We sell gift toys through our own shops and repair them ourselves under guarantee. For the top of next year's range we want a hand-cranked musical automaton: a fiddler doll and a dancer doll on an oval, velvet-covered box.

1. We will take 200 a year. This is a premium piece; finish and liveliness matter more than the last saving in cost.
2. It plays and moves only while the crank is turned, by hand alone, and stops when the hand lets go.
3. Customers will crank at 60 to 120 rpm. At 90 rpm the tune must last at least 18 seconds before it repeats.
4. The fiddler draws his bow at least 8 mm along its length and moves his head. The dancer turns and bobs at least 2 mm.
5. Playing must need no more than 0.04 N m at the crank. The crank must also survive a hand leaning on its knob with 30 N.
6. Turning the crank backwards, or holding a doll while cranking, must break nothing.
7. Limits, crank included: 290 mm wide, 180 mm deep, 260 mm high, 700 g. It is played standing on a flat table.
8. The dolls' bisque heads come from our porcelain supplier, 21 mm wide for him and 19 mm for her. Scale the dolls to them.
9. It lives in homes that are dry in winter and damp in summer, and must keep playing through both.
10. Our repairers must reach the music and the drive with a screwdriver, without disturbing the dolls or the velvet.
11. The maker is a small doll and toy workshop. It can pay for jigs, patterns and small casting moulds, but not for press tools or plastic moulding. Fine bench work is available.

The designer's answer:

**What the brief asks of the drive**

One hand must drive a tune, a bow, a head, a turn and a hop. The cases that set sizes are 30 N on the knob, a doll held still, a crank turned back, and wood that swells.

**One shaft for everything**

1. *Layout.* A single 4 mm shaft runs front to back, 44.5 mm right of the middle and 45 mm above the table, under the dancer. It carries the bow cam, the dancer's wheel and the worm. A second shaft for the fiddler would need gears and two more bearings; a level push rod reaches him instead.

2. *Shaft size.* With 30 N at the middle of the knob, the lever to the end of the crank's sleeve is 28 mm. The M4 thread root there sees 30 × 28 / 3.04 = 276 MPa, which drawn C45, yielding at some 500 MPa, carries. An M3 end would see about 630 MPa and bend. The riveted tail of the knob's pin sees 30 × 6.9 / 1.44 = 144 MPa, and the crank's 3.2 × 3 mm arm 30 × 15.5 / 5.1 = 91 MPa plus some 40 MPa in twist; even soft steel yields only at about 200 MPa.

3. *Turning back.* The crank screws on against a pinned collar, so playing tightens it. At the far end a left-handed coil of 0.4 mm spring wire, 3.85 mm free bore, grips the shaft. Playing opens it, and it slips at 259 N mm² × 0.016 /mm = 4 N mm. Turning back winds it tight, and the crank unscrews. A pawl would click through the tune.

**A tune of 32 crank turns**

4. *Reduction.* A single-start worm drives a 32-tooth wheel of module 0.5, so a tune lasts 32 / 90 min = 21 s. A spur pair with an 8-tooth pinion would need a 256-tooth wheel, 128 mm across, in a 70 mm box.

5. *Comb.* Twelve teeth, 0.5 mm thick, are cut from one piece of O1 steel with a 1.4 mm heel, so no clamp sets their pitch. A pin lifts a tooth 0.5 mm, which puts 1.5 × 206,000 × 0.5 × 0.5 / 15.3² = 330 MPa into the shortest. Mild steel would take a set, so the comb is hardened. Notes that repeat quickly have two teeth.

6. *Bedplate.* Cylinder pillars, comb seat and the shaft's rear bearing are one brass casting. Separate brackets on plywood would let the 0.2 mm bite of pins on teeth drift with the weather. The front bearing can stay in beech: if it strays 0.5 mm, the worm moves only 0.5 × 14 / 73 = 0.1 mm.

**A dancer who may be held**

7. *Turn and hop from one wheel.* A 16 mm beech wheel, bored 1.5 mm off centre, runs under a leather-faced disc on the dancer's rod. It turns her at 0.41 of crank speed and lifts her 3 mm. Bevel gears would need a slipping clutch and a separate hop cam. Here her weight, about 38 g, is the clutch: 0.37 N × 0.3 × 16 mm = 1.8 N mm, then it slips. A collar under the deck stops her being pulled out, with 1.5 mm spare above the hop.

**A bow drawn along its length**

8. *Upright spindle.* An arm nodding on a level axis would lift the hand 2 × 53 × sin 8.7° = 16 mm and take the bow off the strings. So spindle and arm are one 2 mm wire, standing upright through the right leg and turning under the shoulder.

9. *Push rod.* A 22 mm cam, 4 mm off centre, pushes a level rod by a flat tappet. The contact wanders 4 mm up and down on a flat that reaches 6.7 mm, so the box may swell in height without changing the stroke. The rod swings a 26.5 mm tiller 8.7° each way. The bow's line passes 38.8 mm from the spindle, which gives 38.8 × 0.303 = 11.8 mm of bow, less play. The rod's hanger is open below and closed by two brass keepers, one screw each; plain holes would trap the rod inside the wall.

10. *Holding arm or head.* The tiller's pin runs in a slider, which a spring holds against its collar with 13 mm × 0.068 N/mm = 0.9 N. If the arm is held, the slider gives way on the push, and the tappet leaves the cam on the return. At most 1.4 N × 26.5 mm = 37 N mm of torque reaches the spindle, or 24 MPa in shear.

11. *Head.* A small brass crank on the spindle swings a pin in the neck peg. The head sits on a cork, so it can be set straight, and slips if twisted.

**A box that opens from below**

12. *Wall and boards.* The wall is 3 mm plywood bent hot to the oval; a ring cut from solid wood would have short grain at the ends. The deck's rebate holds the wall to shape. Four spruce posts tie deck to bottom. The works stand on the bottom, and the shaft ends inside the wall.

13. *Runners.* Two black-painted beech runners, 10 mm wide and 20 mm high, are screwed to the bottom from inside, 80 mm either side of the middle and clear of the crank's circle. Each is a front and a rear foot, and reaches 3 mm past the middle of the knob. On its bare bottom the toy would tip under a leaning hand: 30 N × 17 mm beyond the edge against about 5 N × 65 mm. The knob would also clear the table by 1 mm at most, too little for a finger, and a higher shaft would need a deeper box. The runners leave room for pan heads on the bedplate's screws, which a screwdriver turns.

**Making, at 200 a year**

- Plywood boards, beech blocks, runners: routed; the holes in the blocks' edges are drilled in jigs.
- Wheel, cam, disc and dancer's torso: turned beech.
- Collars, slider, tappet, cylinder: turned brass. Worm: turned free-cutting steel. Worm wheel: turned brass, hobbed.
- Tiller, neck crank and keepers: milled brass.
- Bedplate: sand-cast, which needs only a pattern and draft; bearing faces are milled.
- Crank: investment-cast steel, because its S-curve and long sleeve would waste bar.
- Comb: laser-slit, milled, hardened, ground, then stoned to pitch by hand.
- Boots, hands and the fiddler's torso: carved on the router.
- Clothes: cut flat, sewn and pressed on pads.
- Bought: heads, eyes, porcelain knob, cylinder pins, cork, screws, pins and trimmings.

There are no electric cables or hoses.

**Assembly**

1. Fix foot block, dancer's rod and bridge to the deck; paste on the paper.
2. Couple the fiddler's arm and head on the bare torso and try them. Dress him, then glue him in.
3. Fit tiller and push rod; centre the stroke by shifting the collars.
4. Glue on wall and posts, then velvet and braid. Glue the dancer to her rod.
5. Build cylinder and comb into the bedplate. Screw the runners to the bottom, then mount bedplate, bearing block and shaft on it.
6. Close the bottom with the cam's low side toward the tappet. Screw on the crank.

For service, turn the crank back until it comes off, and take out the four screws at the posts. The music and shaft come away on the bottom; push rod and tiller are then in reach. With its two keepers unscrewed, the rod drops out of the hanger.

**Check against the brief**

The changes asked for below are not yet in the model that follows; they hold up its release.

- *Volume and tooling:* met; jigs, patterns and one wax mould. Cost: not costed.
- *Hand power, stops when released:* met; only the hand drives the shaft, and the coil's drag brakes it.
- *Tune:* met, 21 s at 90 rpm against the 18 s asked.
- *Bow:* 11.8 mm by geometry; to be tested with play. *Head:* to be tested. *Hop:* met, 3 mm where 2 mm is the least. *Turn:* to be tested, as it relies on friction.
- *Crank torque:* coil 4, cam and tappet 7, dancer 2 and worm about 1 N mm make some 14 of the 40 allowed; to be tested.
- *30 N on the knob:* met for the shaft, at 276 of some 500 MPa, and for the crank's arm and pin, each under 150 of about 200 MPa. The toy stays standing too, as the runners reach 3 mm past the middle of the knob.
- *Turning back:* to be tested. It relies on the crank being only finger-tight; a jammed thread would overload the coil, as 30 N × 19.5 mm / 2.2 mm = 266 N would put 2,100 MPa into its wire. The torque that frees the thread has to be worked out, and coil and anchor made to bear it with a margin.
- *Held doll:* missed for the dancer's hop, the rest to be tested. The slips sized above free the arm, the head and the dancer's turn, but not her hop: if a hand presses her down, the wheel still lifts her 3 mm against it, and the off-centre load bends her rod. The disc must turn her rod but slide on it against a light spring, on a hub long enough not to jam, and a stop on the bridge must take the hand's load; spring, travel and room have to be worked out, as the hop already brings the hub to 66 − 63.5 = 2.5 mm below the bridge.
- *Size:* met, 259 × 158 × 255 mm within 290 × 180 × 260 mm. *Mass:* estimated at 535 to 605 g; to be weighed.
- *Table:* met. On the runners the knob clears it by 1 + 20 = 21 mm, room for a finger.
- *Heads:* met; the dolls are drawn to heads 21 and 19.3 mm wide, for the supplier's 21 and 19 mm.
- *Damp and dry:* to be tested.
- *Repair:* reach is met for the music, the crankshaft, the push rod with its return spring and the setting of the bow's stroke. Missed for the set screws, which need hex keys, not a screwdriver, for the pins of wheel, cam and thrust collar, which need a punch, for the dancer's bridge, whose screws lie under the deck paper, and for the neck linkage, which lies under the fiddler's clothes; reaching it means unpicking seams. The set screws must become slotted ones, and those pins slotted screws through the shaft, whose grip has to be tried. The bridge must be screwed from below to blocks glued under the deck, and the disc beneath it be kept on by a slotted screw in the rod's lower end instead of a pin; that has to be worked out together with the sliding hub. Would you accept unpicked seams for the neck linkage alone?

design.py (build123d, millimetres) builds the pieces and their assembly, and ends with product, the parts list, where each made piece names the folder of its shop programs. Part 1 of 3:

FILE: design.py
"""Hand-cranked musical automaton: a fiddler and a dancer on an oval, velvet-covered box."""

import math
from collections import namedtuple
from functools import cache
from itertools import accumulate

from build123d import *


UP = (Align.CENTER, Align.CENTER, Align.MIN)
DOWN = (Align.CENTER, Align.CENTER, Align.MAX)


def sin(angle):
    return math.sin(math.radians(angle))


def cos(angle):
    return math.cos(math.radians(angle))


# ---- Fits
PRESS = 0.02  # a pressed pin, or a spigot before it is knurled, is this much over its hole
SLIP = 0.05  # hubs on drawn rod, rivets and glued pins
RUN = 0.1  # plain bearings on drawn rod
WOOD_RUN = 0.2  # wire and rod that run in wood
FLOAT = 0.3  # end float in metal, or where it is set on assembly
WIDE_FLOAT = 0.8  # end float between routed wood or fired porcelain and its neighbour
LEAD_IN = 0.3

# ---- Box. Each quarter of the oval is a side arc and an end arc, with a short flat before each bend
MID_FLAT, SIDE_R, SIDE_TURN, SHORT_FLAT, END_R = 20, 240, 18, 4, 56
HALF_DEPTH = SIDE_R * (1 - cos(SIDE_TURN)) + SHORT_FLAT * sin(SIDE_TURN) + END_R * cos(SIDE_TURN)
END_X = MID_FLAT / 2 + (SIDE_R - END_R) * sin(SIDE_TURN) + SHORT_FLAT * cos(SIDE_TURN)  # centre of the end arc
RUNNER_H = 20  # the box stands this high on its runners, which leaves room for a finger under the knob
DECK_TOP = RUNNER_H + 70
PAPER_T, VELVET_T, VELVET_Z = 0.5, 1, RUNNER_H + 1
WALL_T, BOARD_T, REBATE, SEAM = 3, 4, 2, 0.2
FLOOR_Z = RUNNER_H + BOARD_T  # the works stand here
DECK_Z = DECK_TOP - PAPER_T - BOARD_T
WALL_H = DECK_Z + REBATE - RUNNER_H
VELVET_H = DECK_TOP - PAPER_T - VELVET_Z
DECK_PLAY, BOTTOM_PLAY = 0.05, 0.2
WALL_HOLE, VELVET_HOLE = 10, 8  # round the crank's sleeve
BLOCK_L, BLOCK_W, BLOCK_TURN, NOTCH_R = 14, 12, 50, 3  # the blocks stand in notches of the deck, and so fix the bottom's place and height
BLOCK_H = WALL_H - BOARD_T
BLOCK_SCREW_L, BLOCK_PILOT_DEPTH = 20, 18  # long, for end grain
RUNNER_X, RUNNER_W, RUNNER_ARCH, RUNNER_PAD = 80, 10, 8, 16  # either side of the crank's circle
RUNNER_FRONT, RUNNER_TOE, RUNNER_REAR, RUNNER_SCREWS = -84, -50, 48, (-38, 38)  # past the middle of the knob, so that a hand leaning there can't tip the toy
STRAP_Z, STRAP_H = RUNNER_H + 6, 56  # backs the wall's seam
SCREW_D, SCREW_L, SCREW_PILOT, SCREW_CLEAR, PILOT_DEPTH = 2.5, 12, 1.7, 2.7, 10  # wood screws
BRAID_H, BRAID_T, BRAID_RISE, BRAID_PLAITS, PLAIT_RELIEF = 7, 0.8, 0.5, 92, 1.2
BRAID_ROWS = ((0.1, 3.2, 2, 6.2, (0,)), (3.3, 5.2, -1.6, 6.2, (0.2,)), (5.3, 6.9, 1.2, 3.2, (0, 0.5)))  # from, to, lean, width, places in a pitch

# ---- Crank and shaft
SHAFT_X, SHAFT_Z = 44.5, RUNNER_H + 25
SHAFT_D, SHAFT_FRONT, SHAFT_L, SHAFT_THREAD = 4, -59, 96, 7  # right-handed M4 end: playing tightens the crank, turning back unscrews it
THROW, CRANK_POSE = 19.5, 13
CRANK_FACE, CRANK_T, CRANK_EDGE = -74, 3, 1
HUB_D, HUB_T, CRANK_EYE_D = 8, 5, 5.6
CRANK_CURVE = ((0, -2), (-5.2, -2.9), (-9.4, -0.3))  # the first arc of the S; the second runs on to the eye
CRANK_W, CRANK_BLEND = 3.2, 1.5
SLEEVE_D, SLEEVE_END, SLEEVE_PITCH, SLEEVE_THREAD, SLEEVE_DRILL = 7, -53, 0.7, 7.5, 10
KNOB_D, KNOB_L, KNOB_FOOT_D, KNOB_NECK_D, KNOB_BORE = 9, 13, 6.6, 6, 3.3
STUD_HEAD_D, STUD_HEAD_H = 4, 1.4
STUD_D, STUD_HOLE, STUD_SINK_D = 3, 2.5, 3.5  # a pivot stud's tail is riveted into a countersink
COLLAR_D, COLLAR_L, GRUB_D, GRUB_L = 9, 4, 2, 2.5  # the set screws are locked with shellac
BEARING_L, BEARING_T, BEARING_TOP, BEARING_SHOULDER, BEARING_SCREWS = 32, 8, 7, 14, 20
BEARING_Y = SLEEVE_END + COLLAR_L + (FLOAT + BEARING_T) / 2
PIN_D, HUB_PIN_L = 1, 8  # cross pins
ECC_D, ECC_T, ECC_HUB_D, ECC_L, ECC_OFF, ECC_PIN_Z, ECC_PIN_L, ECC_EDGE = 16, 3.5, 12, 8, 1.5, 5.5, 10, 0.5
ECC_TOP = SHAFT_Z - ECC_OFF + ECC_D / 2  # at the bottom of the stroke
CAM_Y, CAM_D, CAM_HUB_D, CAM_OFF = -29.8, 22, 16, 4  # the bow's cam

# ---- Dancer's rod
ROD_X, ROD_Y, ROD_D, ROD_L = 52, -3, 2.5, 120
WHEEL_Y = ROD_Y - 16
DISC_D, DISC_T, DISC_HUB_D, DISC_L, FACING_T, DISC_PIN_Z = 42, 4.5, 9, 8, 1, 6
DISC_Z = ECC_TOP + FACING_T
HOP, HOP_SPARE = 2 * ECC_OFF, 1.5  # the spare takes up what the wooden box strays
DANCE_RATIO = ECC_D / 2 * (ROD_Y - WHEEL_Y) / ((ROD_Y - WHEEL_Y) ** 2 + (ROD_X - SHAFT_X) ** 2)
BRIDGE_Z, BRIDGE_L, BRIDGE_T, BRIDGE_BAR, BRIDGE_GAP, BRIDGE_SCREWS = RUNNER_H + 46, 56, 10, 5, 16, 34
ROD_COLLAR_D, ROD_COLLAR_Z = 8, DECK_Z - HOP - HOP_SPARE - COLLAR_L

# ---- Music movement
MODULE, WHEEL_TEETH, PRESSURE_ANGLE, BACKLASH = 0.5, 32, 20, 0.12
WORM_D, WORM_TURNS, WORM_HUB_L = 7, 6, 6.5
LEAD = math.pi * MODULE
WORM_L = WORM_TURNS * LEAD
HELIX = round(math.degrees(math.atan(MODULE / WORM_D)), 1)
WHEEL_T, SPIGOT_L, WHEEL_BOSS_D, WHEEL_BOSS_L = 2.5, 3, 5, 1
CYL_Y, CYL_Z = 14, SHAFT_Z - (WORM_D + MODULE * WHEEL_TEETH) / 2
CYL_D, CYL_BORE, CYL_L, CYL_END = 14, 10, 28, 1.5
CYL_X = SHAFT_X - WHEEL_T / 2 - CYL_L  # its closed end
ARBOR_D, ARBOR_L, ARBOR_FIT = 2, 40, 0.02  # slides into the pillars, and a set screw holds it
NOTE_PIN_D, NOTE_PIN_L, NOTE_PIN_R = 0.6, 2, 7.8  # hard pins, cemented on the floors of blind holes; the tips are then ground true with the cylinder on its arbor
NOTE_PIN_HOLE = NOTE_PIN_D + SLIP
NOTE_HZ = {"c": 523, "d": 587, "e": 659, "g": 784, "C": 1047, "D": 1175, "E": 1319, "F": 1397, "G": 1568, "A": 1760}
COMB_NOTES = "cdeggCCDEFGA"  # notes that repeat quickly have two teeth
VERSE = "Ge:0 A:1.5 G:2 F:2.5 Ec:3 C:4 C:5 Dd:6 g:7 g:8"  # "O du lieber Augustin", as notes:beat
TUNE = ((0, VERSE + " E:9 C:10 C:11"), (12, VERSE + " Cc:9"), (24, "D:0 g:1 g:2 E:3 C:4 C:5 D:6 g:7 g:8 E:9 C:10 C:11"), (36, VERSE + " Cc:9"))
BEATS, TUNE_LEAD = 48, 1.3
COMB_T, HEEL_T, TOOTH_PITCH, TOOTH_W, COMB_RISE, COMB_BITE = 0.5, 1.4, 2, 0.9, 2.5, 0.2  # the teeth spring from the comb's own heel, so that no clamp sets their pitch
ROOT_R, RELIEF_W = 0.75, 2 * TOOTH_PITCH - TOOTH_W  # each tooth runs into the heel by a radius, which also leaves it stock for tuning
TOOTH_HZ = 828000 * COMB_T  # pitch x length squared of a steel tooth; each is tuned on the bench, stoned at the root to lower it and at the tip to raise it
TOOTH_X = [CYL_X + 2 + TOOTH_PITCH * k for k in range(len(COMB_NOTES))]
TOOTH_L = [round(math.sqrt(TOOTH_HZ / NOTE_HZ[note]), 2) for note in COMB_NOTES]
COMB_Y, COMB_Z = round(CYL_Y + math.sqrt(NOTE_PIN_R**2 - COMB_RISE**2) - COMB_BITE, 1), CYL_Z + COMB_RISE
COMB_X0, COMB_X1 = TOOTH_X[0] - TOOTH_W / 2, TOOTH_X[-1] + TOOTH_W / 2
HEEL_LINE = [(COMB_X1, COMB_Y + 25), (COMB_X0, COMB_Y + 37)]
COMB_SCREWS, COMB_SCREW_CLEAR, COMB_DRILL = [(22, 51.5), (34.5, 44.5)], 2.6, 8  # the play in these holes sets the bite
COMB_SCREW_D, COMB_SCREW_L = 2, 6
STEADY_PINS, STEADY_PIN_L = [(18.8, 54.5), (37.7, 41.5)], 5  # drilled through the heel once the bite is set, and keep it
BED_T, DRAFT, BED_STOCK, PILLAR_T, PILLAR_W, PILLAR_H = 2.5, 1.5, 1.5, 4.5, 7, 13
SEAT_Z = COMB_Z + COMB_T - HEEL_T - FLOOR_Z
SEAT_OUTLINE = [(16, 47.5), (26.5, 39.5), (40.5, 35), (40.5, 46.5), (16, 59)]
PILLAR_X = (CYL_X - FLOAT / 2 - PILLAR_T / 2, SHAFT_X + WHEEL_T / 2 + WHEEL_BOSS_L + FLOAT / 2 + PILLAR_T / 2)
BED_OUTLINE = [(6.5, 9), (14.5, 9), (14.5, 49), (27.5, 40), (41, 35.5), (41, 24), (47.5, 24), (47.5, 9), (55.5, 9), (55.5, 33), (52, 33), (52, 43.5), (16, 60.5), (6.5, 57)]
BED_SCREWS, BED_SCREW_D, BED_SCREW_L, BED_SCREW_CLEAR = [(10.5, 28), (10.5, 52), (47.5, 39)], 3, 8, 3.4
BED_BOSS_D, BED_BOSS_H = 7, 4.5
POST_X0, POST_X1, POST_Y, POST_T, POST_TOP = 41, 54, 28, 4, 26  # carries the shaft's far end and the backstop
POST_FLOOR = 16  # the post is faced down to here
# The backstop is a left-handed coil that grips the shaft's tail. Playing unwinds it, and it slips in silence with 4 mN m; turning back winds it tight, any way up.
STOP_WIRE, STOP_PITCH, STOP_TURNS, STOP_FREE_BORE = 0.4, 0.45, 12, 3.85
STOP_LEG, STOP_EYE_R, STOP_EYE_TURN, ANCHOR_SCREW_L = 6.5, 1.3, 300, 4
STOP_R = (SHAFT_D + STOP_WIRE) / 2
ANCHOR = Vector(SHAFT_X + STOP_LEG, POST_Y + POST_T / 2, SHAFT_Z + STOP_R - STOP_EYE_R)

# ---- The boy's skeleton. His own frame stands on the deck, between his boots.
BOY_X, LEG_X, TOE_OUT = -64.5, 7.75, 35
BOY = Location((BOY_X, 0, DECK_TOP))
HIP_Z = 55
DOWEL_D, DOWEL_WALL, DOWEL_SOCKET = 5, 0.5, 12  # tubes; the bow arm's spindle runs down the right one
FOOT_BLOCK_L, FOOT_BLOCK_W, FOOT_BLOCK_T, FOOT_SOCKET = 32, 14, 14, 8  # its floor is the spindle's lower bearing
DOWEL_Z = DECK_Z - FOOT_SOCKET
DOWEL_L = DECK_TOP + HIP_Z + DOWEL_SOCKET - 0.5 - DOWEL_Z
SPINDLE_D, SHOULDER_Z, SHOULDER_OUT, SHOULDER_TURN = 2, 113, 12, 200  # the spindle stands upright under the right shoulder, so that the bow is drawn along its length
SHOULDER_SLOT_W, SHOULDER_SLOT_Z = 5, 110  # its walls stop an arm that is forced
NECK_X, NECK_Y, NECK_Z, HEAD_YAW = 3, -1.5, 121, 24
ROCKER_Z, ROCKER_T, ROCKER_D, ROCKER_NOSE = 98, 4.5, 6, 6  # the crank on the spindle, which turns the head
FORK_X, FORK_D, FORK_SLOT, FORK_R = 4.3, 2.8, 1.6, 5.8  # a keyhole, whose throat lets the neck pin swing; outside the peg that pin, ISO 8752, stands wider than its hole
ROCKER = Location((-LEG_X, 0, ROCKER_Z), (0, 0, round(math.degrees(math.atan2(NECK_Y, NECK_X + LEG_X)))))
WINDOW_X = (-11.7, 0.2)
PEG_D, PEG_Z, PEG_L, PEG_PIN_HOLE, PEG_PIN_DROP = 2.5, 94, 40, 3, 0.5  # the roof of the pin's hole keeps the head from lifting off
PEG_PIN_Z = ROCKER_Z + ROCKER_T / 2
CORK_D, CORK_L, CORK_GRIP = 7, 10, 0.2  # the head sits on its peg by a cork, which slips at about 40 mN m if the head is twisted
ARM_WIRE_D, ARM_BEND_R, ARM_SOCKET = 1.2, 2.5, 8  # soft iron wire: the limbs are bent to their pose by hand
RIGHT_ELBOW, RIGHT_FINGERS = Vector(-33.8, -34, 108.4), Vector(-9.4, -53, 116.9)
LEFT_SHOULDER, LEFT_ELBOW, LEFT_FINGERS = Vector(21, -3, 111), Vector(31, -13, 98.7), Vector(38, -46, 99.3)

# ---- Push rod and tiller
# The cam pushes a level rod by its flat tappet, so that the height of the box does not enter the stroke. A tiller on the spindle's foot has its pin
# in the groove of a slider, which a spring holds against a collar and which gives way at about 1 N if the arm or the head is held. Shifting the collars centres the stroke.
PUSH_L, PUSH_PLAY = 112, 5  # the play is to either stop
TAPPET_D, TAPPET_T, TAPPET_L, TAPPET_EDGE, TAPPET_SOCKET = 15, 2, 7, 0.8, 5
TAPPET_X = SHAFT_X - CAM_D / 2  # its face, at mid stroke
SPRING_D, SPRING_WIRE, SPRING_COILS, SPRING_FREE, SPRING_L = 4.2, 0.3, 20, 33, 20  # one returns the rod, one presses the slider
HANGER_W, HANGER_T, HANGER_CHIN, HANGER_SLOT, TENON_W, RELIEF_R = 36, 14, (ROD_D + WOOD_RUN) / 2, 9, 22, 1.5
KEEPER_L, KEEPER_T, KEEPER_SCREW = 10, 2.5, 4.2  # closes a leg of the hanger under the rod; its screw passes beside the rod
HANGER_X, HANGER_GAP = TAPPET_X - TAPPET_L - SPRING_L - HANGER_W / 2, COLLAR_L + 2 * PUSH_PLAY
SPINDLE_X = BOY_X - LEG_X
TILLER_Z, TILLER_R, TILLER_T, TILLER_HUB_D, TILLER_HUB_L, TILLER_EYE_D = RUNNER_H + 31, 26.5, 3, 9, 7, 6
TILLER_PIN_D, TILLER_PIN_L, TILLER_GRUB_D, TILLER_GRUB_L = 2, 14, 3, 4
TILLER_PIN_HOLE = TILLER_PIN_D - PRESS  # reamed for a solid pin, ISO 2338 m6, whose free end runs in the slider's groove
SLIDER_D, SLIDER_L, SLIDER_NECK_D, SLIDER_GROOVE = 10, 6, 3.8, TILLER_PIN_D + RUN
BOW_SWING = round(math.degrees(math.asin(PUSH_PLAY / TILLER_R)), 1)  # to either stop; the cam gives 8.7 of it
HEAD_SWING = round(math.degrees(math.atan2(FORK_R * sin(BOW_SWING), math.hypot(NECK_X + LEG_X, NECK_Y) - FORK_R * cos(BOW_SWING))), 1)

# ---- Violin and bow
VIOLIN_TAIL, VIOLIN_SCROLL, VIOLIN_UP = Vector(6.2, -13.8, 115.4), Vector(45, -48.6, 99.7), Vector(0.08, -0.4, 0.9)
VIOLIN_BOUTS = ((0, 0), (2.5, 5.9), (8.5, 7.8), (13.5, 6.9)), ((13.5, 6.9), (17, 5), (20.5, 6.5)), ((20.5, 6.5), (25.5, 7.1), (31, 5), (33, 0))
VIOLIN_T, VIOLIN_L, VIOLIN_NECK_W, PEGBOX_L, PEGBOX_W, TUNERS, TUNER_W, TUNER_SPAN = 4, 54, 3, 6, 3.8, (49.3, 52.6), 1.2, 6
STRING_BRIDGE_X, STRING_BRIDGE_W, STRING_BRIDGE_T, STRING_BRIDGE_H = 11.5, 5, 1.2, 1.5
TAILPIECE, TAILPIECE_H = ((1, 1), (7.5, 2)), 0.8
SOUND_HOLE, SOUND_HOLE_W, SOUND_HOLE_DEPTH = ((9.5, 5), (12.5, 4.3)), 1, 1
FINGERBOARD, FINGERBOARD_T = ((21, 2.3), (47.5, 1.5)), 1
STRING_D, STRING_LINE = 0.25, ((7, 1.4, TAILPIECE_H), (STRING_BRIDGE_X, 1.8, STRING_BRIDGE_H), (47.5, 1, FINGERBOARD_T))  # x, spread, height
VIOLIN_PIN_X, VIOLIN_PIN_L, VIOLIN_STITCH_X = 44, 6, 3  # a pin in his hand and a stitch to his collar
BOW_HEEL, BOW_TIP, BOW_D, BOW_R, BOW_TURN, BOW_HAIR = Vector(-16.5, -52.3, 114.6), Vector(43.9, -12.3, 120.4), 0.7, 0.75, 180.7, 61

# ---- The girl's skeleton. Her own frame stands on the deck, on the rod.
GIRL_YAW, GIRL_Y = -30, 3
GIRL = Location((ROD_X, ROD_Y, DECK_TOP), (0, 0, GIRL_YAW))
GIRL_BODY = ((0, 68), (9, 68), (9, 113), (5.5, 123.5), (2.5, 123.5), (2.5, 135), (0, 135))  # radius, height
GIRL_NECK_Z, GIRL_HEAD_YAW = 123.5, -5
GIRL_LEG_X, GIRL_LEG_Y, GIRL_TOE_Z = 6, 4, 2.3
GIRL_LEG = ((1, 0), (1.8, 1.5), (2.1, 4), (2.1, 8), (2.6, 13), (2.95, 18), (2.8, 23), (3, 30), (3, 38))  # radius, height
HIP_WIRE_L, HIP_SOCKET = 43, 8
GIRL_SHOULDER, GIRL_ELBOW, GIRL_FINGERS = Vector(15, GIRL_Y, 114.7), Vector(19, -1.5, 99), Vector(18.3, -27, 99.5)
LACING_W, LACING_T, LACING_TILT, LACING_Z = 1.5, 0.25, 54, (12.5, 20.5)
FAN_R, FAN_SPREAD, FAN_LEAVES, FAN_T, FAN_HEAD_D, FAN_HOLE_D = 27, 44, 5, 0.8, 4.4, 1.6
FAN_AT, FAN_HANG = Vector(21.5, -24.5, 89.5), 24
FAN_SLOTS, FAN_SLOT_W = ((15, 19.5), (21.5, 24.5)), 1
RIBBON_W, RIBBON_T, KNOT_D = 2.5, 0.4, 2.6
CAP_PIPING_Z, WAIST_PIPING_Z = 10.3, 74.5
SIDE_SEAM = [(52 + 1.5 * k, 72.5 - 1.5 * k) for k in range(17)]  # angle, height
CORD_D, BUTTON_D, BEAD_D, BEADS, BEAD_RING_R, BEAD_Z = 1.2, 3.4, 1.5, 36, 9, 125.8
CORD_Z, LOOP_Z, LOOP_SWING, LOOPS = 76.5, 68, 6.3, 11
HEM_R, HEM_Z, HEM_H, FRINGE_DROP, FRINGE_PICOTS = 32, 52, 7.5, 2.5, 72
LACE_T = 0.4

# ---- Carved and sewn shapes
# A pad is a smooth body along its z. A row is (z, x0, x1, y0, y1, fullness, lean): fullness 2 is an ellipse.
# A fold is (angle from the front, z, half width in degrees, half length, height, slant in degrees a mm).
Pad = namedtuple("Pad", "rows folds step around at size crowd", defaults=((), 2, 40, ((0, 0, 0), (0, 0, 0)), 1, 0))
# A cloth lies on its pad, over `layer` of other cloth, and is trimmed to `box`, which stands in the frame `seat`.
Cloth = namedtuple("Cloth", "pad box seat layer thick", defaults=(((0, 0, 0), (0, 0, 0)), 0, 0.5))
CLOTH_T, FAR = 0.5, 200
FORWARD = ((0, 0, 0), (90, 0, 0))  # sleeves run toward the front; their rows are (forward, x0, x1, z0, z1, ...)


def dome(row, depth):
    """Rows that close a pad beyond this row."""
    z, x0, x1, y0, y1, *rest = row
    x, y = (x0 + x1) / 2, (y0 + y1) / 2
    rows = [(z + depth * math.sqrt(1 - f * f), x + (x0 - x) * f, x + (x1 - x) * f, y + (y0 - y) * f, y + (y1 - y) * f, *rest) for f in (1, 0.95, 0.8, 0.6, 0.35, 0.08)]
    return tuple(rows if depth > 0 else rows[::-1])


def round_rows(profile, y=0):
    return tuple((z, -r, r, y - r, y + r) for r, z in profile)


def gathers(count, z, length, height, slant=0, start=0, span=360):
    """Folds side by side, as unevenly as gathered cloth falls."""
    pitch = span / count
    return tuple((start + pitch * (k + 0.2 * sin(137 * k)), z + 0.2 * length * cos(97 * k), 0.3 * pitch, length, height * (1 + 0.3 * sin(71 * k)), slant) for k in range(count))


def paired(*folds):
    return tuple((side * angle, z, width, length, height, side * slant) for angle, z, width, length, height, slant in folds for side in (1, -1))


def mirrored(pad):
    rows = tuple((z, -x1, -x0, y0, y1, *rest[:1], *(-lean for lean in rest[1:])) for z, x0, x1, y0, y1, *rest in pad.rows)
    return pad._replace(rows=rows, folds=tuple((-angle, *middle, -slant) for angle, *middle, slant in pad.folds))


def box(x=(-FAR, FAR), y=(-FAR, FAR), z=(-FAR, FAR)):
    return x, y, z


# Heads, with their origin under the neck
SKULL = dome((23, -10.5, 10.5, -10.2, 11.3, 2.1), 10.5)
HEAD_ROWS = ((0, -7.2, 7.2, -6.4, 7.2), (3.5, -7.2, 7.2, -6.6, 7.2), (5.2, -7.5, 7.5, -7.8, 7.3), (6.4, -8.1, 8.1, -9.6, 7.5), (8.5, -9.2, 9.2, -10.4, 8, 2.1),
             (11.5, -10, 10, -10.5, 9, 2.2), (15, -10.3, 10.3, -10.2, 10.2, 2.2), (19, -10.3, 10.3, -10, 11, 2.2), *SKULL)
EYE_ANGLE, EYE_Z, EYE_DEPTH, EYE_CROWN = 25, 18.2, 2, 4.5
BOY_EYE, GIRL_EYE = (4.3, 2.8), (3.3, 2.2)
FACE = ((0, 17, 5.5, 2.6, 0.6, 0), (0, 14.8, 7, 1.2, 1.3, 0), (0, 12, 8, 0.65, 0.85, 0), (0, 11.3, 11, 0.4, -0.7, 0), (0, 10.5, 6.5, 0.65, 0.8, 0), (0, 9.3, 9, 0.7, -0.25, 0), (0, 7.6, 13, 1.4, 0.8, 0),
        *paired((8, 14.2, 4, 0.8, 0.5, 0), (13, 11, 4, 0.9, -0.4, 0), (38, 12, 19, 3.4, 0.9, 0), (EYE_ANGLE - 3, EYE_Z, 14, 2, -0.5, 0), (26, 21.4, 14, 0.6, 0.35, 0)))
BOY_HEAD = Pad(HEAD_ROWS, FACE, 0.6, 56, crowd=0.6)
GIRL_HEAD = BOY_HEAD._replace(size=0.92)
HEAD_BORE_DEPTH = 17
HAND = Pad(((0, -3.2, 3.2, -3, 3), (8, -3.3, 3.3, -3, 3), (15.5, -2.4, 2.4, -2.3, 2.3), (19.5, -3.1, 3.1, -2.1, 2.1, 2.4), *dome((23, -3, 3, -1.9, 1.9, 2.4), 4)),
           ((90, 20.5, 30, 1.6, 1, 0), *((angle, 24.5, 9, 2.5, -0.25, 0) for angle in (-22, 22, 158, 202))), 1, 32)
GIRL_HAND = HAND._replace(size=0.82)
HAND_L = 27

# The boy. Wigs are blocked mohair felt; the clothes are cut flat, sewn, and pressed to their folds on pads
BOOT = Pad(((-3, -4.5, 4.5, -13, 4.6, 2.2), (1.4, -4.6, 4.6, -13, 4.7, 2.2), (3.4, -4.5, 4.5, -10.5, 4.6, 2.2), (6.5, -4.5, 4.5, -6, 4.5), (9.5, -4.5, 4.5, -4.6, 4.5),
            (23, -4.7, 4.7, -4.7, 4.7), (HIP_Z, -4.7, 4.7, -4.7, 4.7)), paired((42, 1, 18, 3, -1.2, 0)), 1.5, 36)
WAIST = (-13.5, 13.5, -11, 7, 2.4)
TORSO = Pad(((HIP_Z, -13, 13, -7, 7, 3), (70, *WAIST), (84, *WAIST), (97, *WAIST), (106, -13.8, 13.8, -11.6, 6.8, 2.9), (112, -14.3, 14.3, -11.6, 6.5, 3.1),
             (117, -12, 12.5, -10, 5.8, 2.7), (NECK_Z - FLOAT, -6, 9.5, -8, 5, 2.2)), (), 2.5, 32)
SHIRT = Cloth(TORSO._replace(folds=gathers(5, 92, 7, 0.4, 0, -36, 90), around=56), box(z=(74, 108.5)))
SASH = Cloth(Pad(((70, *WAIST), (90, *WAIST)), ((20, 82, 60, 1, 0.6, 14), (-10, 79, 70, 1, 0.6, 14), (90, 80, 35, 2.5, 0.6, 0), (-90, 80, 35, 2.5, 0.6, 0), (180, 80, 70, 1, 0.6, 0)), 0.8),
             box(z=(76.5, 84)), layer=2 * CLOTH_T)
BREECHES = Cloth(Pad(((35, -15.4, 15.4, -8, 8, 4), (41, -15.45, 15.45, -8.2, 8.2, 4), (43.5, -18.3, 16, -10.2, 9.6, 3.2), (47, -19.5, 16, -11.6, 10.3, 2.7), (54, -19.2, 16, -13, 11, 2.4), (65, -17.6, 17.6, -13.5, 11, 2.4),
                      (71.5, -16, 16.4, -12.6, 9.5, 2.4), (76, -14, 14, -11.5, 7.5, 2.4), (82, -14, 14, -11.5, 7.5, 2.4)),
                     ((0, 39, 17, 7, -3.5, 0), (180, 39, 17, 9, -3.5, 0), (36, 54, 9, 7, -1.9, 3), (62, 67, 5, 6, -1.1, 0), (-42, 46.5, 30, 1.2, 0.9, 0), (48, 46.5, 28, 1.2, 0.9, 0),
                      *gathers(6, 60, 7, 0.8, -3.2, -85, 105), *gathers(6, 58, 9, 1.1, 0, 100, 180)), 1.2, 72), box(z=(0, 37.5)), ((0, 0, 41.5), (0, -2, 0)))
KNEE = Cloth(Pad(((-3, -5.3, 5.3, -4.7, 4.7), (1, -5.8, 5.8, -4.7, 4.7), (6, -7, 7, -6.2, 6.2), (12, -7.2, 7.2, -7.2, 7.2), (22, -7.2, 7.2, -7.2, 7.2)), ((-30, 8, 14, 3.5, -0.8, -9), (30, 11, 14, 3.5, -0.7, -9), (170, 9, 16, 4, -0.7, 4)), 1.2, 48),
             box(z=(0, 18.5)))
KNEE_Z = (25.5, 28)
ARMHOLE_X = 15.6
CHEST = Pad(((78, -15, 15, -13.5, 7.6, 2.2), (92, -14.8, 14.8, -13.2, 7.5, 2.3), (101, -14.8, 14.8, -12.8, 7.5, 2.6), (106, -16.2, 16.2, -12.6, 7.3, 2.9), (112, -17.3, 17.3, -12.2, 7.1, 3.1),
             (117, -15, 15.6, -10.9, 6.6, 2.7), (121, -8.8, 12.6, -9.6, 6.4, 2.2), (124, -5, 11, -9.4, 6.4), (131, -5, 11, -9.4, 6.4)), ((0, 101, 21, 12, 1.3, 0), (0, 104, 6, 7, 0.9, 0)), 1.5, 48, crowd=0.4)
VEST = Cloth(CHEST, box((-ARMHOLE_X, ARMHOLE_X), (0, FAR), (-21.5, 12.5)), ((0, -14.8, 106.5), (14.5, 0, 0)))
BOY_COLLAR = Cloth(CHEST._replace(folds=CHEST.folds + ((0, 120, 24, 5, 2.4, 0),) + paired((48, 111, 30, 1.3, 0.7, 8), (48, 116, 25, 1.2, 0.6, 8))), box((-ARMHOLE_X, ARMHOLE_X), (0, FAR), (-12.5, 6)), ((0, -11.6, 120), (-7, 0, 0)), CLOTH_T)
COLLAR_BUTTON = (-31, 115.5)
RIGHT_ARM = Pad((*dome((3, -26, -12.5, 103, 118.3), -5), (12, -32.3, -13.3, 94.5, 117.5, 2.1, 0.1), (22, -37.4, -16.8, 86.2, 115.2, 2.3, 0), (32, -37.4, -17.4, 88.5, 116, 2.4, -0.08),
                 (40, -35.6, -18.4, 93, 117.2, 2.5, -0.1), (45, -35, -18.7, 94.2, 117.4, 2.5, -0.1)), gathers(9, 19, 8.5, 0.9, 1.3), 1.8, 56, FORWARD)
RIGHT_SLEEVE = Cloth(RIGHT_ARM, box((-FAR, -ARMHOLE_X), (-41, FAR)))
RIGHT_CUFF = Cloth(RIGHT_ARM, box(y=(-39.8, -36.5)), layer=CLOTH_T)
LEFT_ARM = Pad((*dome((2, 11.5, 27, 103, 119), -5), (8, 12.5, 33, 95, 115, 2.1, -0.15), (14, 16.2, 37, 87, 107.5, 2.3, -0.1), (22, 20.5, 39, 81, 103, 2.2, 0.1), (30, 25.8, 41, 77.5, 103, 2.2, 0.26), (34, 28, 42.5, 76.5, 103, 2.2, 0.3)),
               (*gathers(9, 9, 6, 0.9, -2.5), (-70, 18, 14, 6, -1, 4)), 1.5, 56, FORWARD)
LEFT_SLEEVE = Cloth(LEFT_ARM, box((ARMHOLE_X, FAR), (-30.5, FAR)))
LEFT_CUFF = Cloth(LEFT_ARM, box(y=(-29, -25.8)), layer=CLOTH_T)
BOY_WIG = Cloth(Pad(((3, -8, 8, -7, 8.5), (8, -11.4, 11.4, -10, 12), (13, -14, 14, -11, 14.3), (18, -13, 13, -10.8, 13.5, 2.1), *SKULL), (*gathers(20, 15, 5, 1, 0.6), *paired((52, 17, 16, 5, -1.3, -3))), 1.7, 100),
                box(y=(0, FAR), z=(-24, FAR)), ((0, -10.6, 24.6), (38, 0, 0)))
CAP_BAND = Cloth(Pad(((20, -11.2, 11.2, -11, 12, 2.1), (27, -10.45, 10.45, -10.2, 11.2, 2.1), (33, -9.9, 9.9, -9.7, 10.7, 2.1), (42, -8.6, 8.6, -8.5, 9.5, 2.1)), (), 3, 32), box(z=(0, 7.5)), ((0, 0, 27.3), (-3, -7, 0)))
CAP_AT = ((-2.7, 0.5, 29.3), (0, -34, 0))  # on the head, square to the box
CAP = Cloth(Pad(((-5, -14, 11, -11, 11, 2.4), (-1.5, -19.5, 13.5, -12.3, 12.3, 2.5), (1.5, -22.5, 15.6, -13.8, 13.8, 2.4), (4, -20, 14.8, -14.3, 14.3, 2.3), (8, -16, 11, -13, 13, 2.2), *dome((10.3, -13.6, 6.5, -10.5, 10.5, 2.1), 2.4)),
                ((15, 7, 45, 1.1, -1.3, -20), (-55, 5, 12, 4, -1.2, 6), (50, 2.5, 10, 2, -1, 0), *gathers(6, 4, 4, 0.9, 3, 110, 170)), 1.2, 56), box(z=(-1, FAR)))

# The girl
BLOUSE = Cloth(Pad(round_rows(((9, 70), (9, 112), (9, 113), (8.7, 114), (5.5, 123.5), (4, 128)), GIRL_Y), gathers(5, 105, 3, 0.3, 0, -40, 100), 1.5, 48), box(z=(-24, 0)), ((0, GIRL_Y, 113.3), (-38, 0, 0)))
BELT = Cloth(Pad(round_rows(((9, 86), (9, 102)), GIRL_Y), (), 4, 24), box(z=(90.5, 97.3)), layer=2 * CLOTH_T)
GIRL_ARMHOLE_X = 12.6
BODICE = Cloth(Pad(((94, -11.5, 11.5, -8, 12.5), (103, -11.6, 11.6, -7.9, 12.5), (108, -12.8, 12.8, -7.6, 12.5, 2.2), (113, -14.4, 14.4, -7.1, 12.5, 2.3), (118, -12.6, 12.6, -6.2, 11.8, 2.2),
                    (123, -8.4, 8.4, -4.8, 10.6), (126, -7.4, 7.4, -4.2, 10.2), (132, -7.4, 7.4, -4.2, 10.2)), ((0, 113, 26, 8, 1, 0), (0, 118, 8, 6, 1.4, 0), *paired((55, 110, 12, 4, -0.4, 7))), 1.5, 48, crowd=0.4),
               box((-GIRL_ARMHOLE_X, GIRL_ARMHOLE_X), (0, FAR), (-19.5, 5.8)), ((0, -8.1, 119), (7.5, 0, 0)))
BODICE_CORD = ((17, 122.5), (20, 118), (36, 112), (49, 106), (62, 101.5))  # angle, height
SKIRT_PAD = Pad(round_rows(((HEM_R + 1, 47), (HEM_R, HEM_Z), (29.8, 60), (27, 70), (23.6, 79), (18.3, 85), (12.5, 88.3), (9.8, 90), (9.5, 92), (9.5, 96)), GIRL_Y),
                (*gathers(13, 80.5, 4.6, 2.8, 0.8), *gathers(LOOPS, 68.5, 4.5, 1.3, -0.5, 15)), 1.6, 78)
SKIRT = Cloth(SKIRT_PAD, box(z=(HEM_Z, 92.5)))
HEM = Cloth(Pad(SKIRT_PAD.rows[:4], SKIRT_PAD.folds + tuple((0, HEM_Z + 1.25 + 2.5 * k, 1e4, 0.7, 0.35, 0) for k in range(3)), 0.6, 36), box(z=(HEM_Z, HEM_Z + HEM_H)), layer=CLOTH_T)
SASH_TAIL = Cloth(Pad(round_rows(((32, 46), (34, 50), (36, 55), (36, 59), (32.6, 68), (28.8, 78), (22.8, 86), (15, 90.3), (10.9, 92.5), (10.5, 95), (10.5, 99))), (), 2, 24), box((-8, 8), (-FAR, 0), (50, 96)))
SASH_TAIL_TURN = 118
GIRL_WRIST = (13.4, 25.6, 85.5, 104.5, 2.2)
GIRL_ARM = Pad((*dome((-5, 9.5, 18, 103, 117.5), -4), (-1, 10, 22.5, 94, 116, 2.1, -0.25), (4, 12.6, 25, 90.5, 109, 2.2, -0.15), (10, 13.4, 25, 88, 105, 2.2), (16, *GIRL_WRIST), (24, *GIRL_WRIST)),
               gathers(11, 2, 5.5, 0.9, 3), 1.4, 56, FORWARD)
GIRL_LEFT_SLEEVE = Cloth(GIRL_ARM, box((GIRL_ARMHOLE_X, FAR), (-20.5, FAR)))
GIRL_RIGHT_SLEEVE = Cloth(mirrored(GIRL_ARM), box((-FAR, -GIRL_ARMHOLE_X), (-20.5, FAR)))
GIRL_CUFF = Cloth(Pad(((14, *GIRL_WRIST), (24, *GIRL_WRIST)), (), 5, 40, FORWARD), box(y=(-19.4, -16.6)), layer=CLOTH_T)
DRAWERS = Cloth(Pad(round_rows(((3, 26), (3, 31), (3.9, 35), (4.4, 42), (5, 52), (5, 64))), gathers(6, 42, 6, 0.35), 2.5, 30), box(z=(30, 60)))
FRILL = ((3.7, 32.5), (4.8, 31.5), (5.2, 23))  # radius, height of the lace at the knee
RUFF, RUFF_AT = ((7, 0), (8.6, 1.6), (10.6, 3.4)), ((0, GIRL_Y + 0.2, 126.6), (12, 0, 0))
SHOE = Cloth(Pad((*dome((1.2, -1.9, 1.9, -4, 2.1), -1.5), (3.5, -2.2, 2.2, -3.3, 2.2), (5.5, -2.1, 2.1, -2.1, 2.1), (9, -2.1, 2.1, -2.1, 2.1)), (), 0.7, 24), box(z=(-FAR, 5.5)))
GIRL_WIG = Cloth(Pad((*dome((2, -11.5, 11.5, 3, 21), -7), (9, -13.4, 13.4, -8, 22), (18, -13.8, 13.8, -10.6, 20.5), (25, -12.3, 12.3, -10.1, 17.5, 2.1), *dome((29.5, -9.6, 9.6, -8, 14, 2.1), 5.3)),
                     (*gathers(18, 14, 10, 1, 0.5), *paired((70, 19, 22, 8, -1.6, -3))), 2, 90, size=GIRL_HEAD.size), box(y=(0, FAR)), ((0, -6.6, 27.6), (27, 0, 0)))


# ================================================================ Shaping helpers
@cache
def runs(rows):
    """Full rows, the distance along the outline at each, and slopes that never overshoot."""
    rows = [(*row, *(2, 0)[len(row) - 5:]) for row in rows]
    steps = [math.hypot(b[0] - a[0], max(abs(v - u) for u, v in zip(a[1:5], b[1:5]))) for a, b in zip(rows, rows[1:])]
    rates = [[(v - u) / step for u, v in zip(a, b)] for a, b, step in zip(rows, rows[1:], steps)]
    slopes = [rates[0], *([2 * p * q / (p + q) if p * q > 0 else 0 for p, q in zip(a, b)] for a, b in zip(rates, rates[1:])), rates[-1]]
    return rows, [0, *accumulate(steps)], slopes


@cache
def row_at(rows, run):
    rows, along, slopes = runs(rows)
    k = min(max(sum(s <= run for s in along) - 1, 0), len(rows) - 2)
    step = along[k + 1] - along[k]
    t = (run - along[k]) / step
    return [(1 + 2 * t) * (1 - t) ** 2 * a + t * (1 - t) ** 2 * step * p + t * t * (3 - 2 * t) * b + t * t * (t - 1) * step * q
            for a, b, p, q in zip(rows[k], rows[k + 1], slopes[k], slopes[k + 1])]


def pad_point(pad, run, angle):
    z, x0, x1, y0, y1, full, lean = row_at(pad.rows, run)
    reach = (abs(sin(angle)) ** full + abs(cos(angle)) ** full) ** (-1 / full)
    x, y = (x1 - x0) / 2 * reach * sin(angle), (y0 - y1) / 2 * reach * cos(angle)
    relief = sum(height * math.exp(-(((angle - at - slant * (z - level) + 180) % 360 - 180) / width) ** 2 - ((z - level) / length) ** 2)
                 for at, level, width, length, height, slant in pad.folds if abs(z - level) < 4 * length)
    swell = 1 + relief / max(math.hypot(x, y), (x1 - x0) / 2, 3)
    return [pad.size * v for v in ((x0 + x1) / 2 + (x + lean * y) * swell, (y0 + y1) / 2 + y * swell, z)]


def lifted(pad, run, angle, lift):
    """The point that lies lift above the pad."""
    point = Vector(pad_point(pad, run, angle))
    if not lift:
        return point
    round_way, long_way = Vector(pad_point(pad, run, angle + 0.05)) - point, Vector(pad_point(pad, run + 0.01, angle)) - point
    return point + round_way.normalized().cross(long_way.normalized()).normalized() * lift


def on_pad(pad, angle, z, lift):
    low, high = 0, runs(pad.rows)[1][-1]
    while high - low > 1e-4:
        middle = (low + high) / 2
        low, high = (middle, high) if row_at(pad.rows, middle)[0] < z else (low, middle)
    return lifted(pad, low, angle, lift)


def facing(pad, angle, z, lift=0):
    """The plane that touches the pad there, with its x level."""
    out = on_pad(pad, angle, z, 1) - on_pad(pad, angle, z, 0)
    return Plane(on_pad(pad, angle, z, lift), x_dir=Vector(0, 0, 1).cross(out), z_dir=out)


@cache
def skin(pad, lift=0):
    """The pad as a loft, grown all over by lift."""
    length = runs(pad.rows)[1][-1]
    count = math.ceil(length / pad.step)
    angles = [180 + turn + math.degrees(pad.crowd * sin(turn)) for turn in (360 * k / pad.around for k in range(pad.around))]
    sections = []
    for k in range(count + 1):
        points = [lifted(pad, length * k / count, angle, lift) for angle in angles]
        if k in (0, count):
            level = sum(p.Z for p in points) / len(points)
            points = [Vector(p.X, p.Y, level) for p in points]
        sections.append(Wire([Edge.make_spline(points, periodic=True, parameters=list(range(pad.around + 1)))]))
    return Location(*pad.at) * Solid.make_loft(sections)


def cloth_pad(cloth, lift=0):
    return Location(*cloth.seat).inverse() * skin(cloth.pad, cloth.layer + lift)


def sewn(cloth):
    """A garment: one thickness of cloth on its pad, trimmed at its hems."""
    with BuildPart() as garment:
        add(cloth_pad(cloth, cloth.thick))
        with Locations(Vector(*(sum(span) / 2 for span in cloth.box))):
            Box(*(high - low for low, high in cloth.box), mode=Mode.INTERSECT)
        add(cloth_pad(cloth), mode=Mode.SUBTRACT)
    return garment.part


def worn(cloth):
    return Location(*cloth.seat)


def swept(path, d):
    with BuildPart() as strand:
        with BuildSketch(Plane(path @ 0, z_dir=path % 0)):
            Circle(d / 2)
        sweep(path=path)
    return strand.part


def bent_wire(corners, d, radius=ARM_BEND_R):
    with BuildLine() as path:
        FilletPolyline(*corners, radius=radius)
    return swept(path.wire(), d)


def turned(profile):
    """A body of revolution about z from (radius, z) corners."""
    with BuildPart() as body:
        with BuildSketch(Plane.XZ):
            Polygon(*profile, align=None)
        revolve(axis=Axis.Z)
    return body.part


def bore(at, along, d, depth):
    """A flat-bottomed hole, to be subtracted."""
    return Solid.make_cylinder(d / 2, depth, Plane(at, z_dir=along))


def aimed(start, end, up=(0, 0, 1)):
    """The frame at start whose z points to end and whose x points up as far as it can."""
    way = (end - start).normalized()
    return Plane(start, x_dir=Vector(up) - way * way.dot(Vector(up)), z_dir=way).location


def way_of(place):
    return Plane(place).z_dir


# ================================================================ Box
def oval(offset=0):
    """The wall's outside, offset outward."""
    with BuildSketch() as outline:
        with BuildLine():
            edge = Line((-MID_FLAT / 2, -HALF_DEPTH - offset), (MID_FLAT / 2, -HALF_DEPTH - offset))
            edge = JernArc(edge @ 1, edge % 1, SIDE_R + offset, SIDE_TURN)
            edge = Line(edge @ 1, edge @ 1 + (edge % 1) * SHORT_FLAT)
            edge = JernArc(edge @ 1, edge % 1, END_R + offset, 180 - 2 * SIDE_TURN)
            edge = Line(edge @ 1, edge @ 1 + (edge % 1) * SHORT_FLAT)
            edge = JernArc(edge @ 1, edge % 1, SIDE_R + offset, SIDE_TURN)
            edge = Line(edge @ 1, edge @ 1 + (edge % 1) * MID_FLAT)
            edge = JernArc(edge @ 1, edge % 1, SIDE_R + offset, SIDE_TURN)
            edge = Line(edge @ 1, edge @ 1 + (edge % 1) * SHORT_FLAT)
            edge = JernArc(edge @ 1, edge % 1, END_R + offset, 180 - 2 * SIDE_TURN)
            edge = Line(edge @ 1, edge @ 1 + (edge % 1) * SHORT_FLAT)
            JernArc(edge @ 1, edge % 1, SIDE_R + offset, SIDE_TURN)
        make_face()
    return outline.sketch


def half_oval(offset):
    """From the middle of the front to the seam: (flat, radius, angle) of each stretch, and the last flat."""
    side, end = SIDE_R + offset, END_R + offset
    return (MID_FLAT / 2, side, SIDE_TURN), (SHORT_FLAT, end, 180 - 2 * SIDE_TURN), (SHORT_FLAT, side, SIDE_TURN), (MID_FLAT - SEAM) / 2


def crank_hole_turn(offset):
    """Where on the side arc the shaft's axis crosses the oval with this offset."""
    return math.degrees(math.asin((SHAFT_X - MID_FLAT / 2) / (SIDE_R + offset)))


def hoop(inner, thickness, height, hole_z, hole_d):
    """A strip bent round the oval, with its seam at the rear and a hole for the crank."""
    turn = crank_hole_turn(0)
    with BuildPart() as strip:
        with BuildSketch():
            add(oval(inner + thickness))
            add(oval(inner), mode=Mode.SUBTRACT)
            with Locations((0, HALF_DEPTH)):
                Rectangle(SEAM, 20, mode=Mode.SUBTRACT)
        extrude(amount=height)
        add(bore((MID_FLAT / 2 + (SIDE_R + 5) * sin(turn), SIDE_R - HALF_DEPTH - (SIDE_R + 5) * cos(turn), hole_z), (-sin(turn), cos(turn), 0), hole_d, 12), mode=Mode.SUBTRACT)
    return strip.part


def make_wall():
    return hoop(-WALL_T, WALL_T, WALL_H, SHAFT_Z - RUNNER_H, WALL_HOLE)


def make_velvet():
    return hoop(0, VELVET_T, VELVET_H, SHAFT_Z - VELVET_Z, VELVET_HOLE)


def make_seam_strap():
    with BuildPart() as strap:
        Box(MID_FLAT, STRAP_H, WALL_T, align=UP)
    return strap.part


BLOCKS = [Location((side * END_X, 0, FLOOR_Z), (0, 0, 90 - side * 90 + turn)) * Pos(END_R - WALL_T - BLOCK_W / 2, 0, 0) for side in (1, -1) for turn in (BLOCK_TURN, -BLOCK_TURN)]
BLOCK_SPOTS = [(place.position.X, place.position.Y) for place in BLOCKS]
BEARING_SPOTS = [(SHAFT_X + side * BEARING_SCREWS / 2, BEARING_Y) for side in (1, -1)]
BRIDGE_SPOTS = [(ROD_X + side * BRIDGE_SCREWS / 2, ROD_Y) for side in (1, -1)]
LEG_SPOTS = [(BOY_X + side * LEG_X, 0) for side in (-1, 1)]
RUNNER_SPOTS = [(side * RUNNER_X, y) for side in (1, -1) for y in RUNNER_SCREWS]


def block_outline():
    with BuildSketch() as outline:
        with Locations((-BLOCK_W / 2, 0)):
            Rectangle(2 * BLOCK_W, BLOCK_L, align=(Align.MIN, Align.CENTER))
        with Locations((BLOCK_W / 2 - END_R + WALL_T, 0)):
            Circle(END_R - WALL_T, mode=Mode.INTERSECT)
    return outline.sketch


def make_block():
    with BuildPart() as block:
        extrude(block_outline(), amount=BLOCK_H)
        Cylinder(SCREW_PILOT / 2, BLOCK_PILOT_DEPTH, align=UP, mode=Mode.SUBTRACT)
    return block.part


def make_bottom():
    with BuildPart() as bottom:
        extrude(oval(-WALL_T - BOTTOM_PLAY), amount=BOARD_T)
        with Locations(*(Location((x, y, 0), (180, 0, 0)) for x, y in BLOCK_SPOTS + BEARING_SPOTS)):
            CounterSinkHole(SCREW_CLEAR / 2, SCREW_D, counter_sink_angle=90)
        with Locations(*BED_SCREWS):
            Hole(BED_SCREW_CLEAR / 2)
        with Locations(*((x, y, BOARD_T) for x, y in RUNNER_SPOTS)):
            CounterSinkHole(SCREW_CLEAR / 2, SCREW_D, counter_sink_angle=90)
    return bottom.part


def make_runner():
    """A front and a rear foot in one; z = 0 is the underside of the bottom."""
    arch = RUNNER_ARCH - RUNNER_H
    with BuildPart() as runner:
        with BuildSketch(Plane.YZ):
            Polygon((RUNNER_FRONT, -RUNNER_H), (RUNNER_FRONT + RUNNER_PAD, -RUNNER_H), (RUNNER_FRONT + RUNNER_PAD + RUNNER_ARCH, arch), (RUNNER_REAR - RUNNER_PAD - RUNNER_ARCH, arch),
                    (RUNNER_REAR - RUNNER_PAD, -RUNNER_H), (RUNNER_REAR, -RUNNER_H), (RUNNER_REAR, 0), (RUNNER_TOE, 0), (RUNNER_FRONT, arch), align=None)
        extrude(amount=RUNNER_W / 2, both=True)
        add([bore((0, y, 0), (0, 0, -1), SCREW_PILOT, PILOT_DEPTH) for y in RUNNER_SCREWS], mode=Mode.SUBTRACT)
    return runner.part


def mortise_outline():
    with BuildSketch() as outline:
        with Locations((HANGER_X, CAM_Y)):
            SlotOverall(TENON_W + HANGER_T, HANGER_T + 2 * DECK_PLAY)
    return outline.sketch


def notch_outlines():
    with BuildSketch() as outlines:
        with Locations(*(Pos(0, 0, -FLOOR_Z) * place for place in BLOCKS)):
            RectangleRounded(BLOCK_W + 2 * NOTCH_R, BLOCK_L + 2 * DECK_PLAY, NOTCH_R)
    return outlines.sketch


def make_deck():
    with BuildPart() as deck:
        extrude(oval(-WALL_T - DECK_PLAY), amount=REBATE)
        extrude(notch_outlines(), amount=REBATE, mode=Mode.SUBTRACT)
        with BuildSketch(Plane.XY.offset(REBATE)):
            add(oval())
        extrude(amount=BOARD_T - REBATE)
        extrude(mortise_outline(), amount=BOARD_T, mode=Mode.SUBTRACT)
        with Locations(*LEG_SPOTS):
            Hole((DOWEL_D + SLIP) / 2)
        with Locations((ROD_X, ROD_Y)):
            Hole((ROD_D + WOOD_RUN) / 2)
        with Locations(*((x, y, BOARD_T) for x, y in BRIDGE_SPOTS)):
            CounterSinkHole(SCREW_CLEAR / 2, SCREW_D, counter_sink_angle=90)
    return deck.part


def make_deck_paper():
    with BuildPart() as paper:
        with BuildSketch():
            add(oval(VELVET_T))
            with Locations(*LEG_SPOTS):
                Circle(DOWEL_D / 2 + 0.2, mode=Mode.SUBTRACT)
            with Locations((ROD_X, ROD_Y)):
                Circle(ROD_D / 2 + 0.4, mode=Mode.SUBTRACT)
        extrude(amount=PAPER_T)
    return paper.part


def make_braid():
    """Plaited trim: two rows of strands in herringbone under a twisted edge."""
    line = oval(VELVET_T + BRAID_T).wire()
    pitch = line.length / BRAID_PLAITS
    strands = []
    for low, high, lean, width, staggers in BRAID_ROWS:
        with BuildPart(mode=Mode.PRIVATE) as strand:
            for z, inset in ((-0.4, 0), (PLAIT_RELIEF, 0.6)):
                with BuildSketch(Plane.XY.offset(z)):
                    half, slope = width / 2 - 1.5 * inset, lean * (1 - inset / (high - low))
                    Polygon((-half - slope, low + inset / 2), (half - slope, low + inset / 2), (half + slope, high - inset / 2), (slope - half, high - inset / 2), align=None)
            loft(ruled=True)
        for spot in ((n + stagger) * pitch / line.length for n in range(BRAID_PLAITS) for stagger in staggers):
            way = line % spot * (1 if (line @ spot).cross(line % spot).Z > 0 else -1)
            strands.append(Plane(line @ spot, x_dir=way, z_dir=way.cross(Vector(0, 0, 1))) * strand.part)
    with BuildPart() as braid:
        with BuildSketch():
            add(oval(VELVET_T + BRAID_T))
            add(oval(VELVET_T), mode=Mode.SUBTRACT)
        extrude(amount=BRAID_H)
        add(strands)
    return braid.part


# ================================================================ Crank and shaft
def on_shaft(y, turn=0):
    """The frame on the shaft's axis whose z runs to the rear and whose x, turned by turn, points to the right."""
    return Location((SHAFT_X, y, SHAFT_Z), (-90, 0, 0)) * Rot(0, 0, turn)


CRANK = Location((SHAFT_X, CRANK_FACE, SHAFT_Z), (90, 0, 0)) * Rot(0, 0, -CRANK_POSE)  # z toward the viewer
KNOB = CRANK * Pos(-THROW, 0, 0)
CRANK_L = SLEEVE_END - CRANK_FACE


def stud_hole(at, along, depth):
    """A pivot stud's hole from its countersunk side, to be subtracted"""
    sink = (STUD_SINK_D - STUD_HOLE) / 2
    return Plane(at, z_dir=along) * turned(((0, -sink), (STUD_SINK_D / 2 + sink, -sink), (STUD_HOLE / 2, sink), (STUD_HOLE / 2, depth), (0, depth)))

def crank_outline():
    with BuildLine() as middle:
        first = ThreePointArc(*CRANK_CURVE)
        TangentArc(first @ 1, (-THROW, 0), tangent=first % 1)
    with BuildSketch() as outline:
        SlotArc(middle.wire(), CRANK_W)
        bosses = [Circle(HUB_D / 2)]
        with Locations((-THROW, 0)):
            bosses.append(Circle(CRANK_EYE_D / 2))
        fillet([corner for corner in outline.vertices() if any(boss.distance_to(corner) < 0.01 for boss in bosses) and abs(middle.wire().distance_to(corner) - CRANK_W / 2) < 0.01], CRANK_BLEND)
    return outline.sketch


def crank_casting():
    with BuildPart() as casting:
        extrude(crank_outline(), amount=CRANK_T, dir=(0, 0, -1))
        Cylinder(HUB_D / 2, HUB_T, align=DOWN)
        fillet(casting.faces().sort_by(Axis.Z)[-1].edges(), CRANK_EDGE)
        Cylinder(SLEEVE_D / 2, CRANK_L, align=DOWN)
    return casting.part


def make_crank():
    with BuildPart() as crank:
        add(crank_casting())
        with Locations((0, 0, -CRANK_L)):
            Cylinder(SHAFT_D / 2, SLEEVE_THREAD, align=UP, mode=Mode.SUBTRACT)  # M4
            Cylinder((SHAFT_D - SLEEVE_PITCH) / 2, SLEEVE_DRILL, align=UP, mode=Mode.SUBTRACT)
        add(stud_hole((-THROW, 0, -CRANK_T), (0, 0, 1), CRANK_T), mode=Mode.SUBTRACT)
    return crank.part


def make_knob():
    ball = KNOB_L - KNOB_D / 2 + 0.5
    with BuildPart() as knob:
        with BuildSketch(Plane.XZ):
            with BuildLine():
                side = Spline((KNOB_FOOT_D / 2 - 0.6, 0), (KNOB_FOOT_D / 2, 1.2), (KNOB_NECK_D / 2, 3.8), (KNOB_D / 2 - 0.8, 6.3), (KNOB_D / 2, ball), (KNOB_D / 2 - 0.7, ball + 2.5), (STUD_HEAD_D / 2 + 0.3, KNOB_L))
                Polyline(side @ 1, (KNOB_BORE / 2, KNOB_L), (KNOB_BORE / 2, 0), side @ 0)
            make_face()
        revolve(axis=Axis.Z)
    return knob.part


def stud_profile(journal, grip, riveted=True):
    """Radius and height along a headed pivot stud, from its tail up to its crown. The straight tail holds the metal that fills the countersink."""
    tail, sunk, head = (STUD_HOLE - SLIP) / 2, STUD_SINK_D / 2, STUD_HEAD_D / 2
    spare = round((sunk - tail) * ((sunk**2 + sunk * tail + tail**2) / (3 * tail**2) - 1), 2)
    end = [(0, -grip), (sunk, -grip), (tail, sunk - tail - grip)] if riveted else [(0, -grip - spare), (tail, -grip - spare)]
    return [*end, (tail, 0), (STUD_D / 2, 0), (STUD_D / 2, journal), (head, journal), (head, journal + 0.4),
            *((head * cos(turn), journal + 0.4 + (STUD_HEAD_H - 0.4) * sin(turn)) for turn in (30, 60)), (0, journal + STUD_HEAD_H)]


KNOB_STUD = (KNOB_L + WIDE_FLOAT, CRANK_T)  # journal and grip


def make_knob_pin():
    return turned(stud_profile(*KNOB_STUD))


def drawn_rod(d, length, cross_holes=()):
    with BuildPart() as rod:
        Cylinder(d / 2, length, align=UP)
        chamfer(rod.edges().filter_by(GeomType.CIRCLE), LEAD_IN)
        for z in cross_holes:
            with Locations(Location((0, 0, z), (0, 90, 0))):
                Hole(PIN_D / 2)
    return rod.part


WHEEL_AT, CAM_AT = on_shaft(WHEEL_Y - ECC_T / 2), on_shaft(CAM_Y + ECC_T / 2) * Rot(0, 180, 0)
SHAFT_PINS = [round((place * Pos(0, 0, ECC_PIN_Z)).position.Y - SHAFT_FRONT, 2) for place in (CAM_AT, WHEEL_AT)] + [SLEEVE_END + COLLAR_L / 2 - SHAFT_FRONT]


def make_shaft():
    return drawn_rod(SHAFT_D, SHAFT_L, SHAFT_PINS)


def make_rod():
    return drawn_rod(ROD_D, ROD_L, [DISC_PIN_Z])


def grub_hole(z):
    """The M2 hole of a hub's set screw, along x."""
    return bore((0, 0, z), (1, 0, 0), GRUB_D, COLLAR_D)


def grub_place(z, shaft_d=SHAFT_D):
    return Location((shaft_d / 2 + GRUB_L, 0, z), (0, 90, 0))


def collar(d, shaft_d, hole):
    with BuildPart() as ring:
        Cylinder(d / 2, COLLAR_L, align=UP)
        chamfer(ring.edges().filter_by(GeomType.CIRCLE), LEAD_IN)
        Hole((shaft_d + SLIP) / 2)
        add(hole, mode=Mode.SUBTRACT)
    return ring.part


COLLAR_PIN_HOLE = ((COLLAR_D / 2, 0, COLLAR_L / 2), (-1, 0, 0), PIN_D, COLLAR_D + 0.5)


def make_thrust_collar():  # pinned, so that the crank screws up tight against it
    return collar(COLLAR_D, SHAFT_D, bore(*COLLAR_PIN_HOLE))


def make_collar():
    return collar(COLLAR_D, SHAFT_D, grub_hole(COLLAR_L / 2))


def make_rod_collar():
    return collar(ROD_COLLAR_D, ROD_D, grub_hole(COLLAR_L / 2))


BEARING_H = SHAFT_Z - FLOOR_Z
BEARING_PILOTS = [((side * BEARING_SCREWS / 2, 0, BEARING_T / 2), (0, 1, 0), SCREW_PILOT, PILOT_DEPTH) for side in (1, -1)]


def bearing_outline():
    with BuildSketch() as outline:
        Polygon((-BEARING_L / 2, 0), (BEARING_L / 2, 0), (BEARING_L / 2, BEARING_SHOULDER), (BEARING_TOP, BEARING_H + BEARING_TOP), (-BEARING_TOP, BEARING_H + BEARING_TOP), (-BEARING_L / 2, BEARING_SHOULDER), align=None)
    return outline.sketch


def make_bearing_block():
    with BuildPart() as block:
        extrude(bearing_outline(), amount=BEARING_T)
        with Locations((0, BEARING_H)):
            Hole((SHAFT_D + WOOD_RUN) / 2)
        add([bore(*hole) for hole in BEARING_PILOTS], mode=Mode.SUBTRACT)
    return block.part


def eccentric_profile(d, hub_d):
    return [(0, 0), (d / 2 - ECC_EDGE, 0), (d / 2, ECC_EDGE), (d / 2, ECC_T - ECC_EDGE), (d / 2 - ECC_EDGE, ECC_T), (hub_d / 2, ECC_T), (hub_d / 2, ECC_L), (0, ECC_L)]


def eccentric(d, hub_d, off):
    with BuildPart() as wheel:
        add(turned(eccentric_profile(d, hub_d)))
        with Locations((0, -off)):
            Hole((SHAFT_D + SLIP) / 2)
        with Locations(Location((0, -off, ECC_PIN_Z), (0, 90, 0))):
            Hole(PIN_D / 2)
    return wheel.part


def make_eccentric():  # turns and lifts the dancer
    return eccentric(ECC_D, ECC_HUB_D, ECC_OFF)


def make_bow_cam():
    return eccentric(CAM_D, CAM_HUB_D, CAM_OFF)


# ================================================================ Dancer's drive
DISC_PROFILE = [(0, 0), (DISC_D / 2, 0), (DISC_D / 2, DISC_T), (DISC_HUB_D / 2, DISC_T), (DISC_HUB_D / 2, DISC_L), (0, DISC_L)]
BRIDGE_H = DECK_Z - BRIDGE_Z
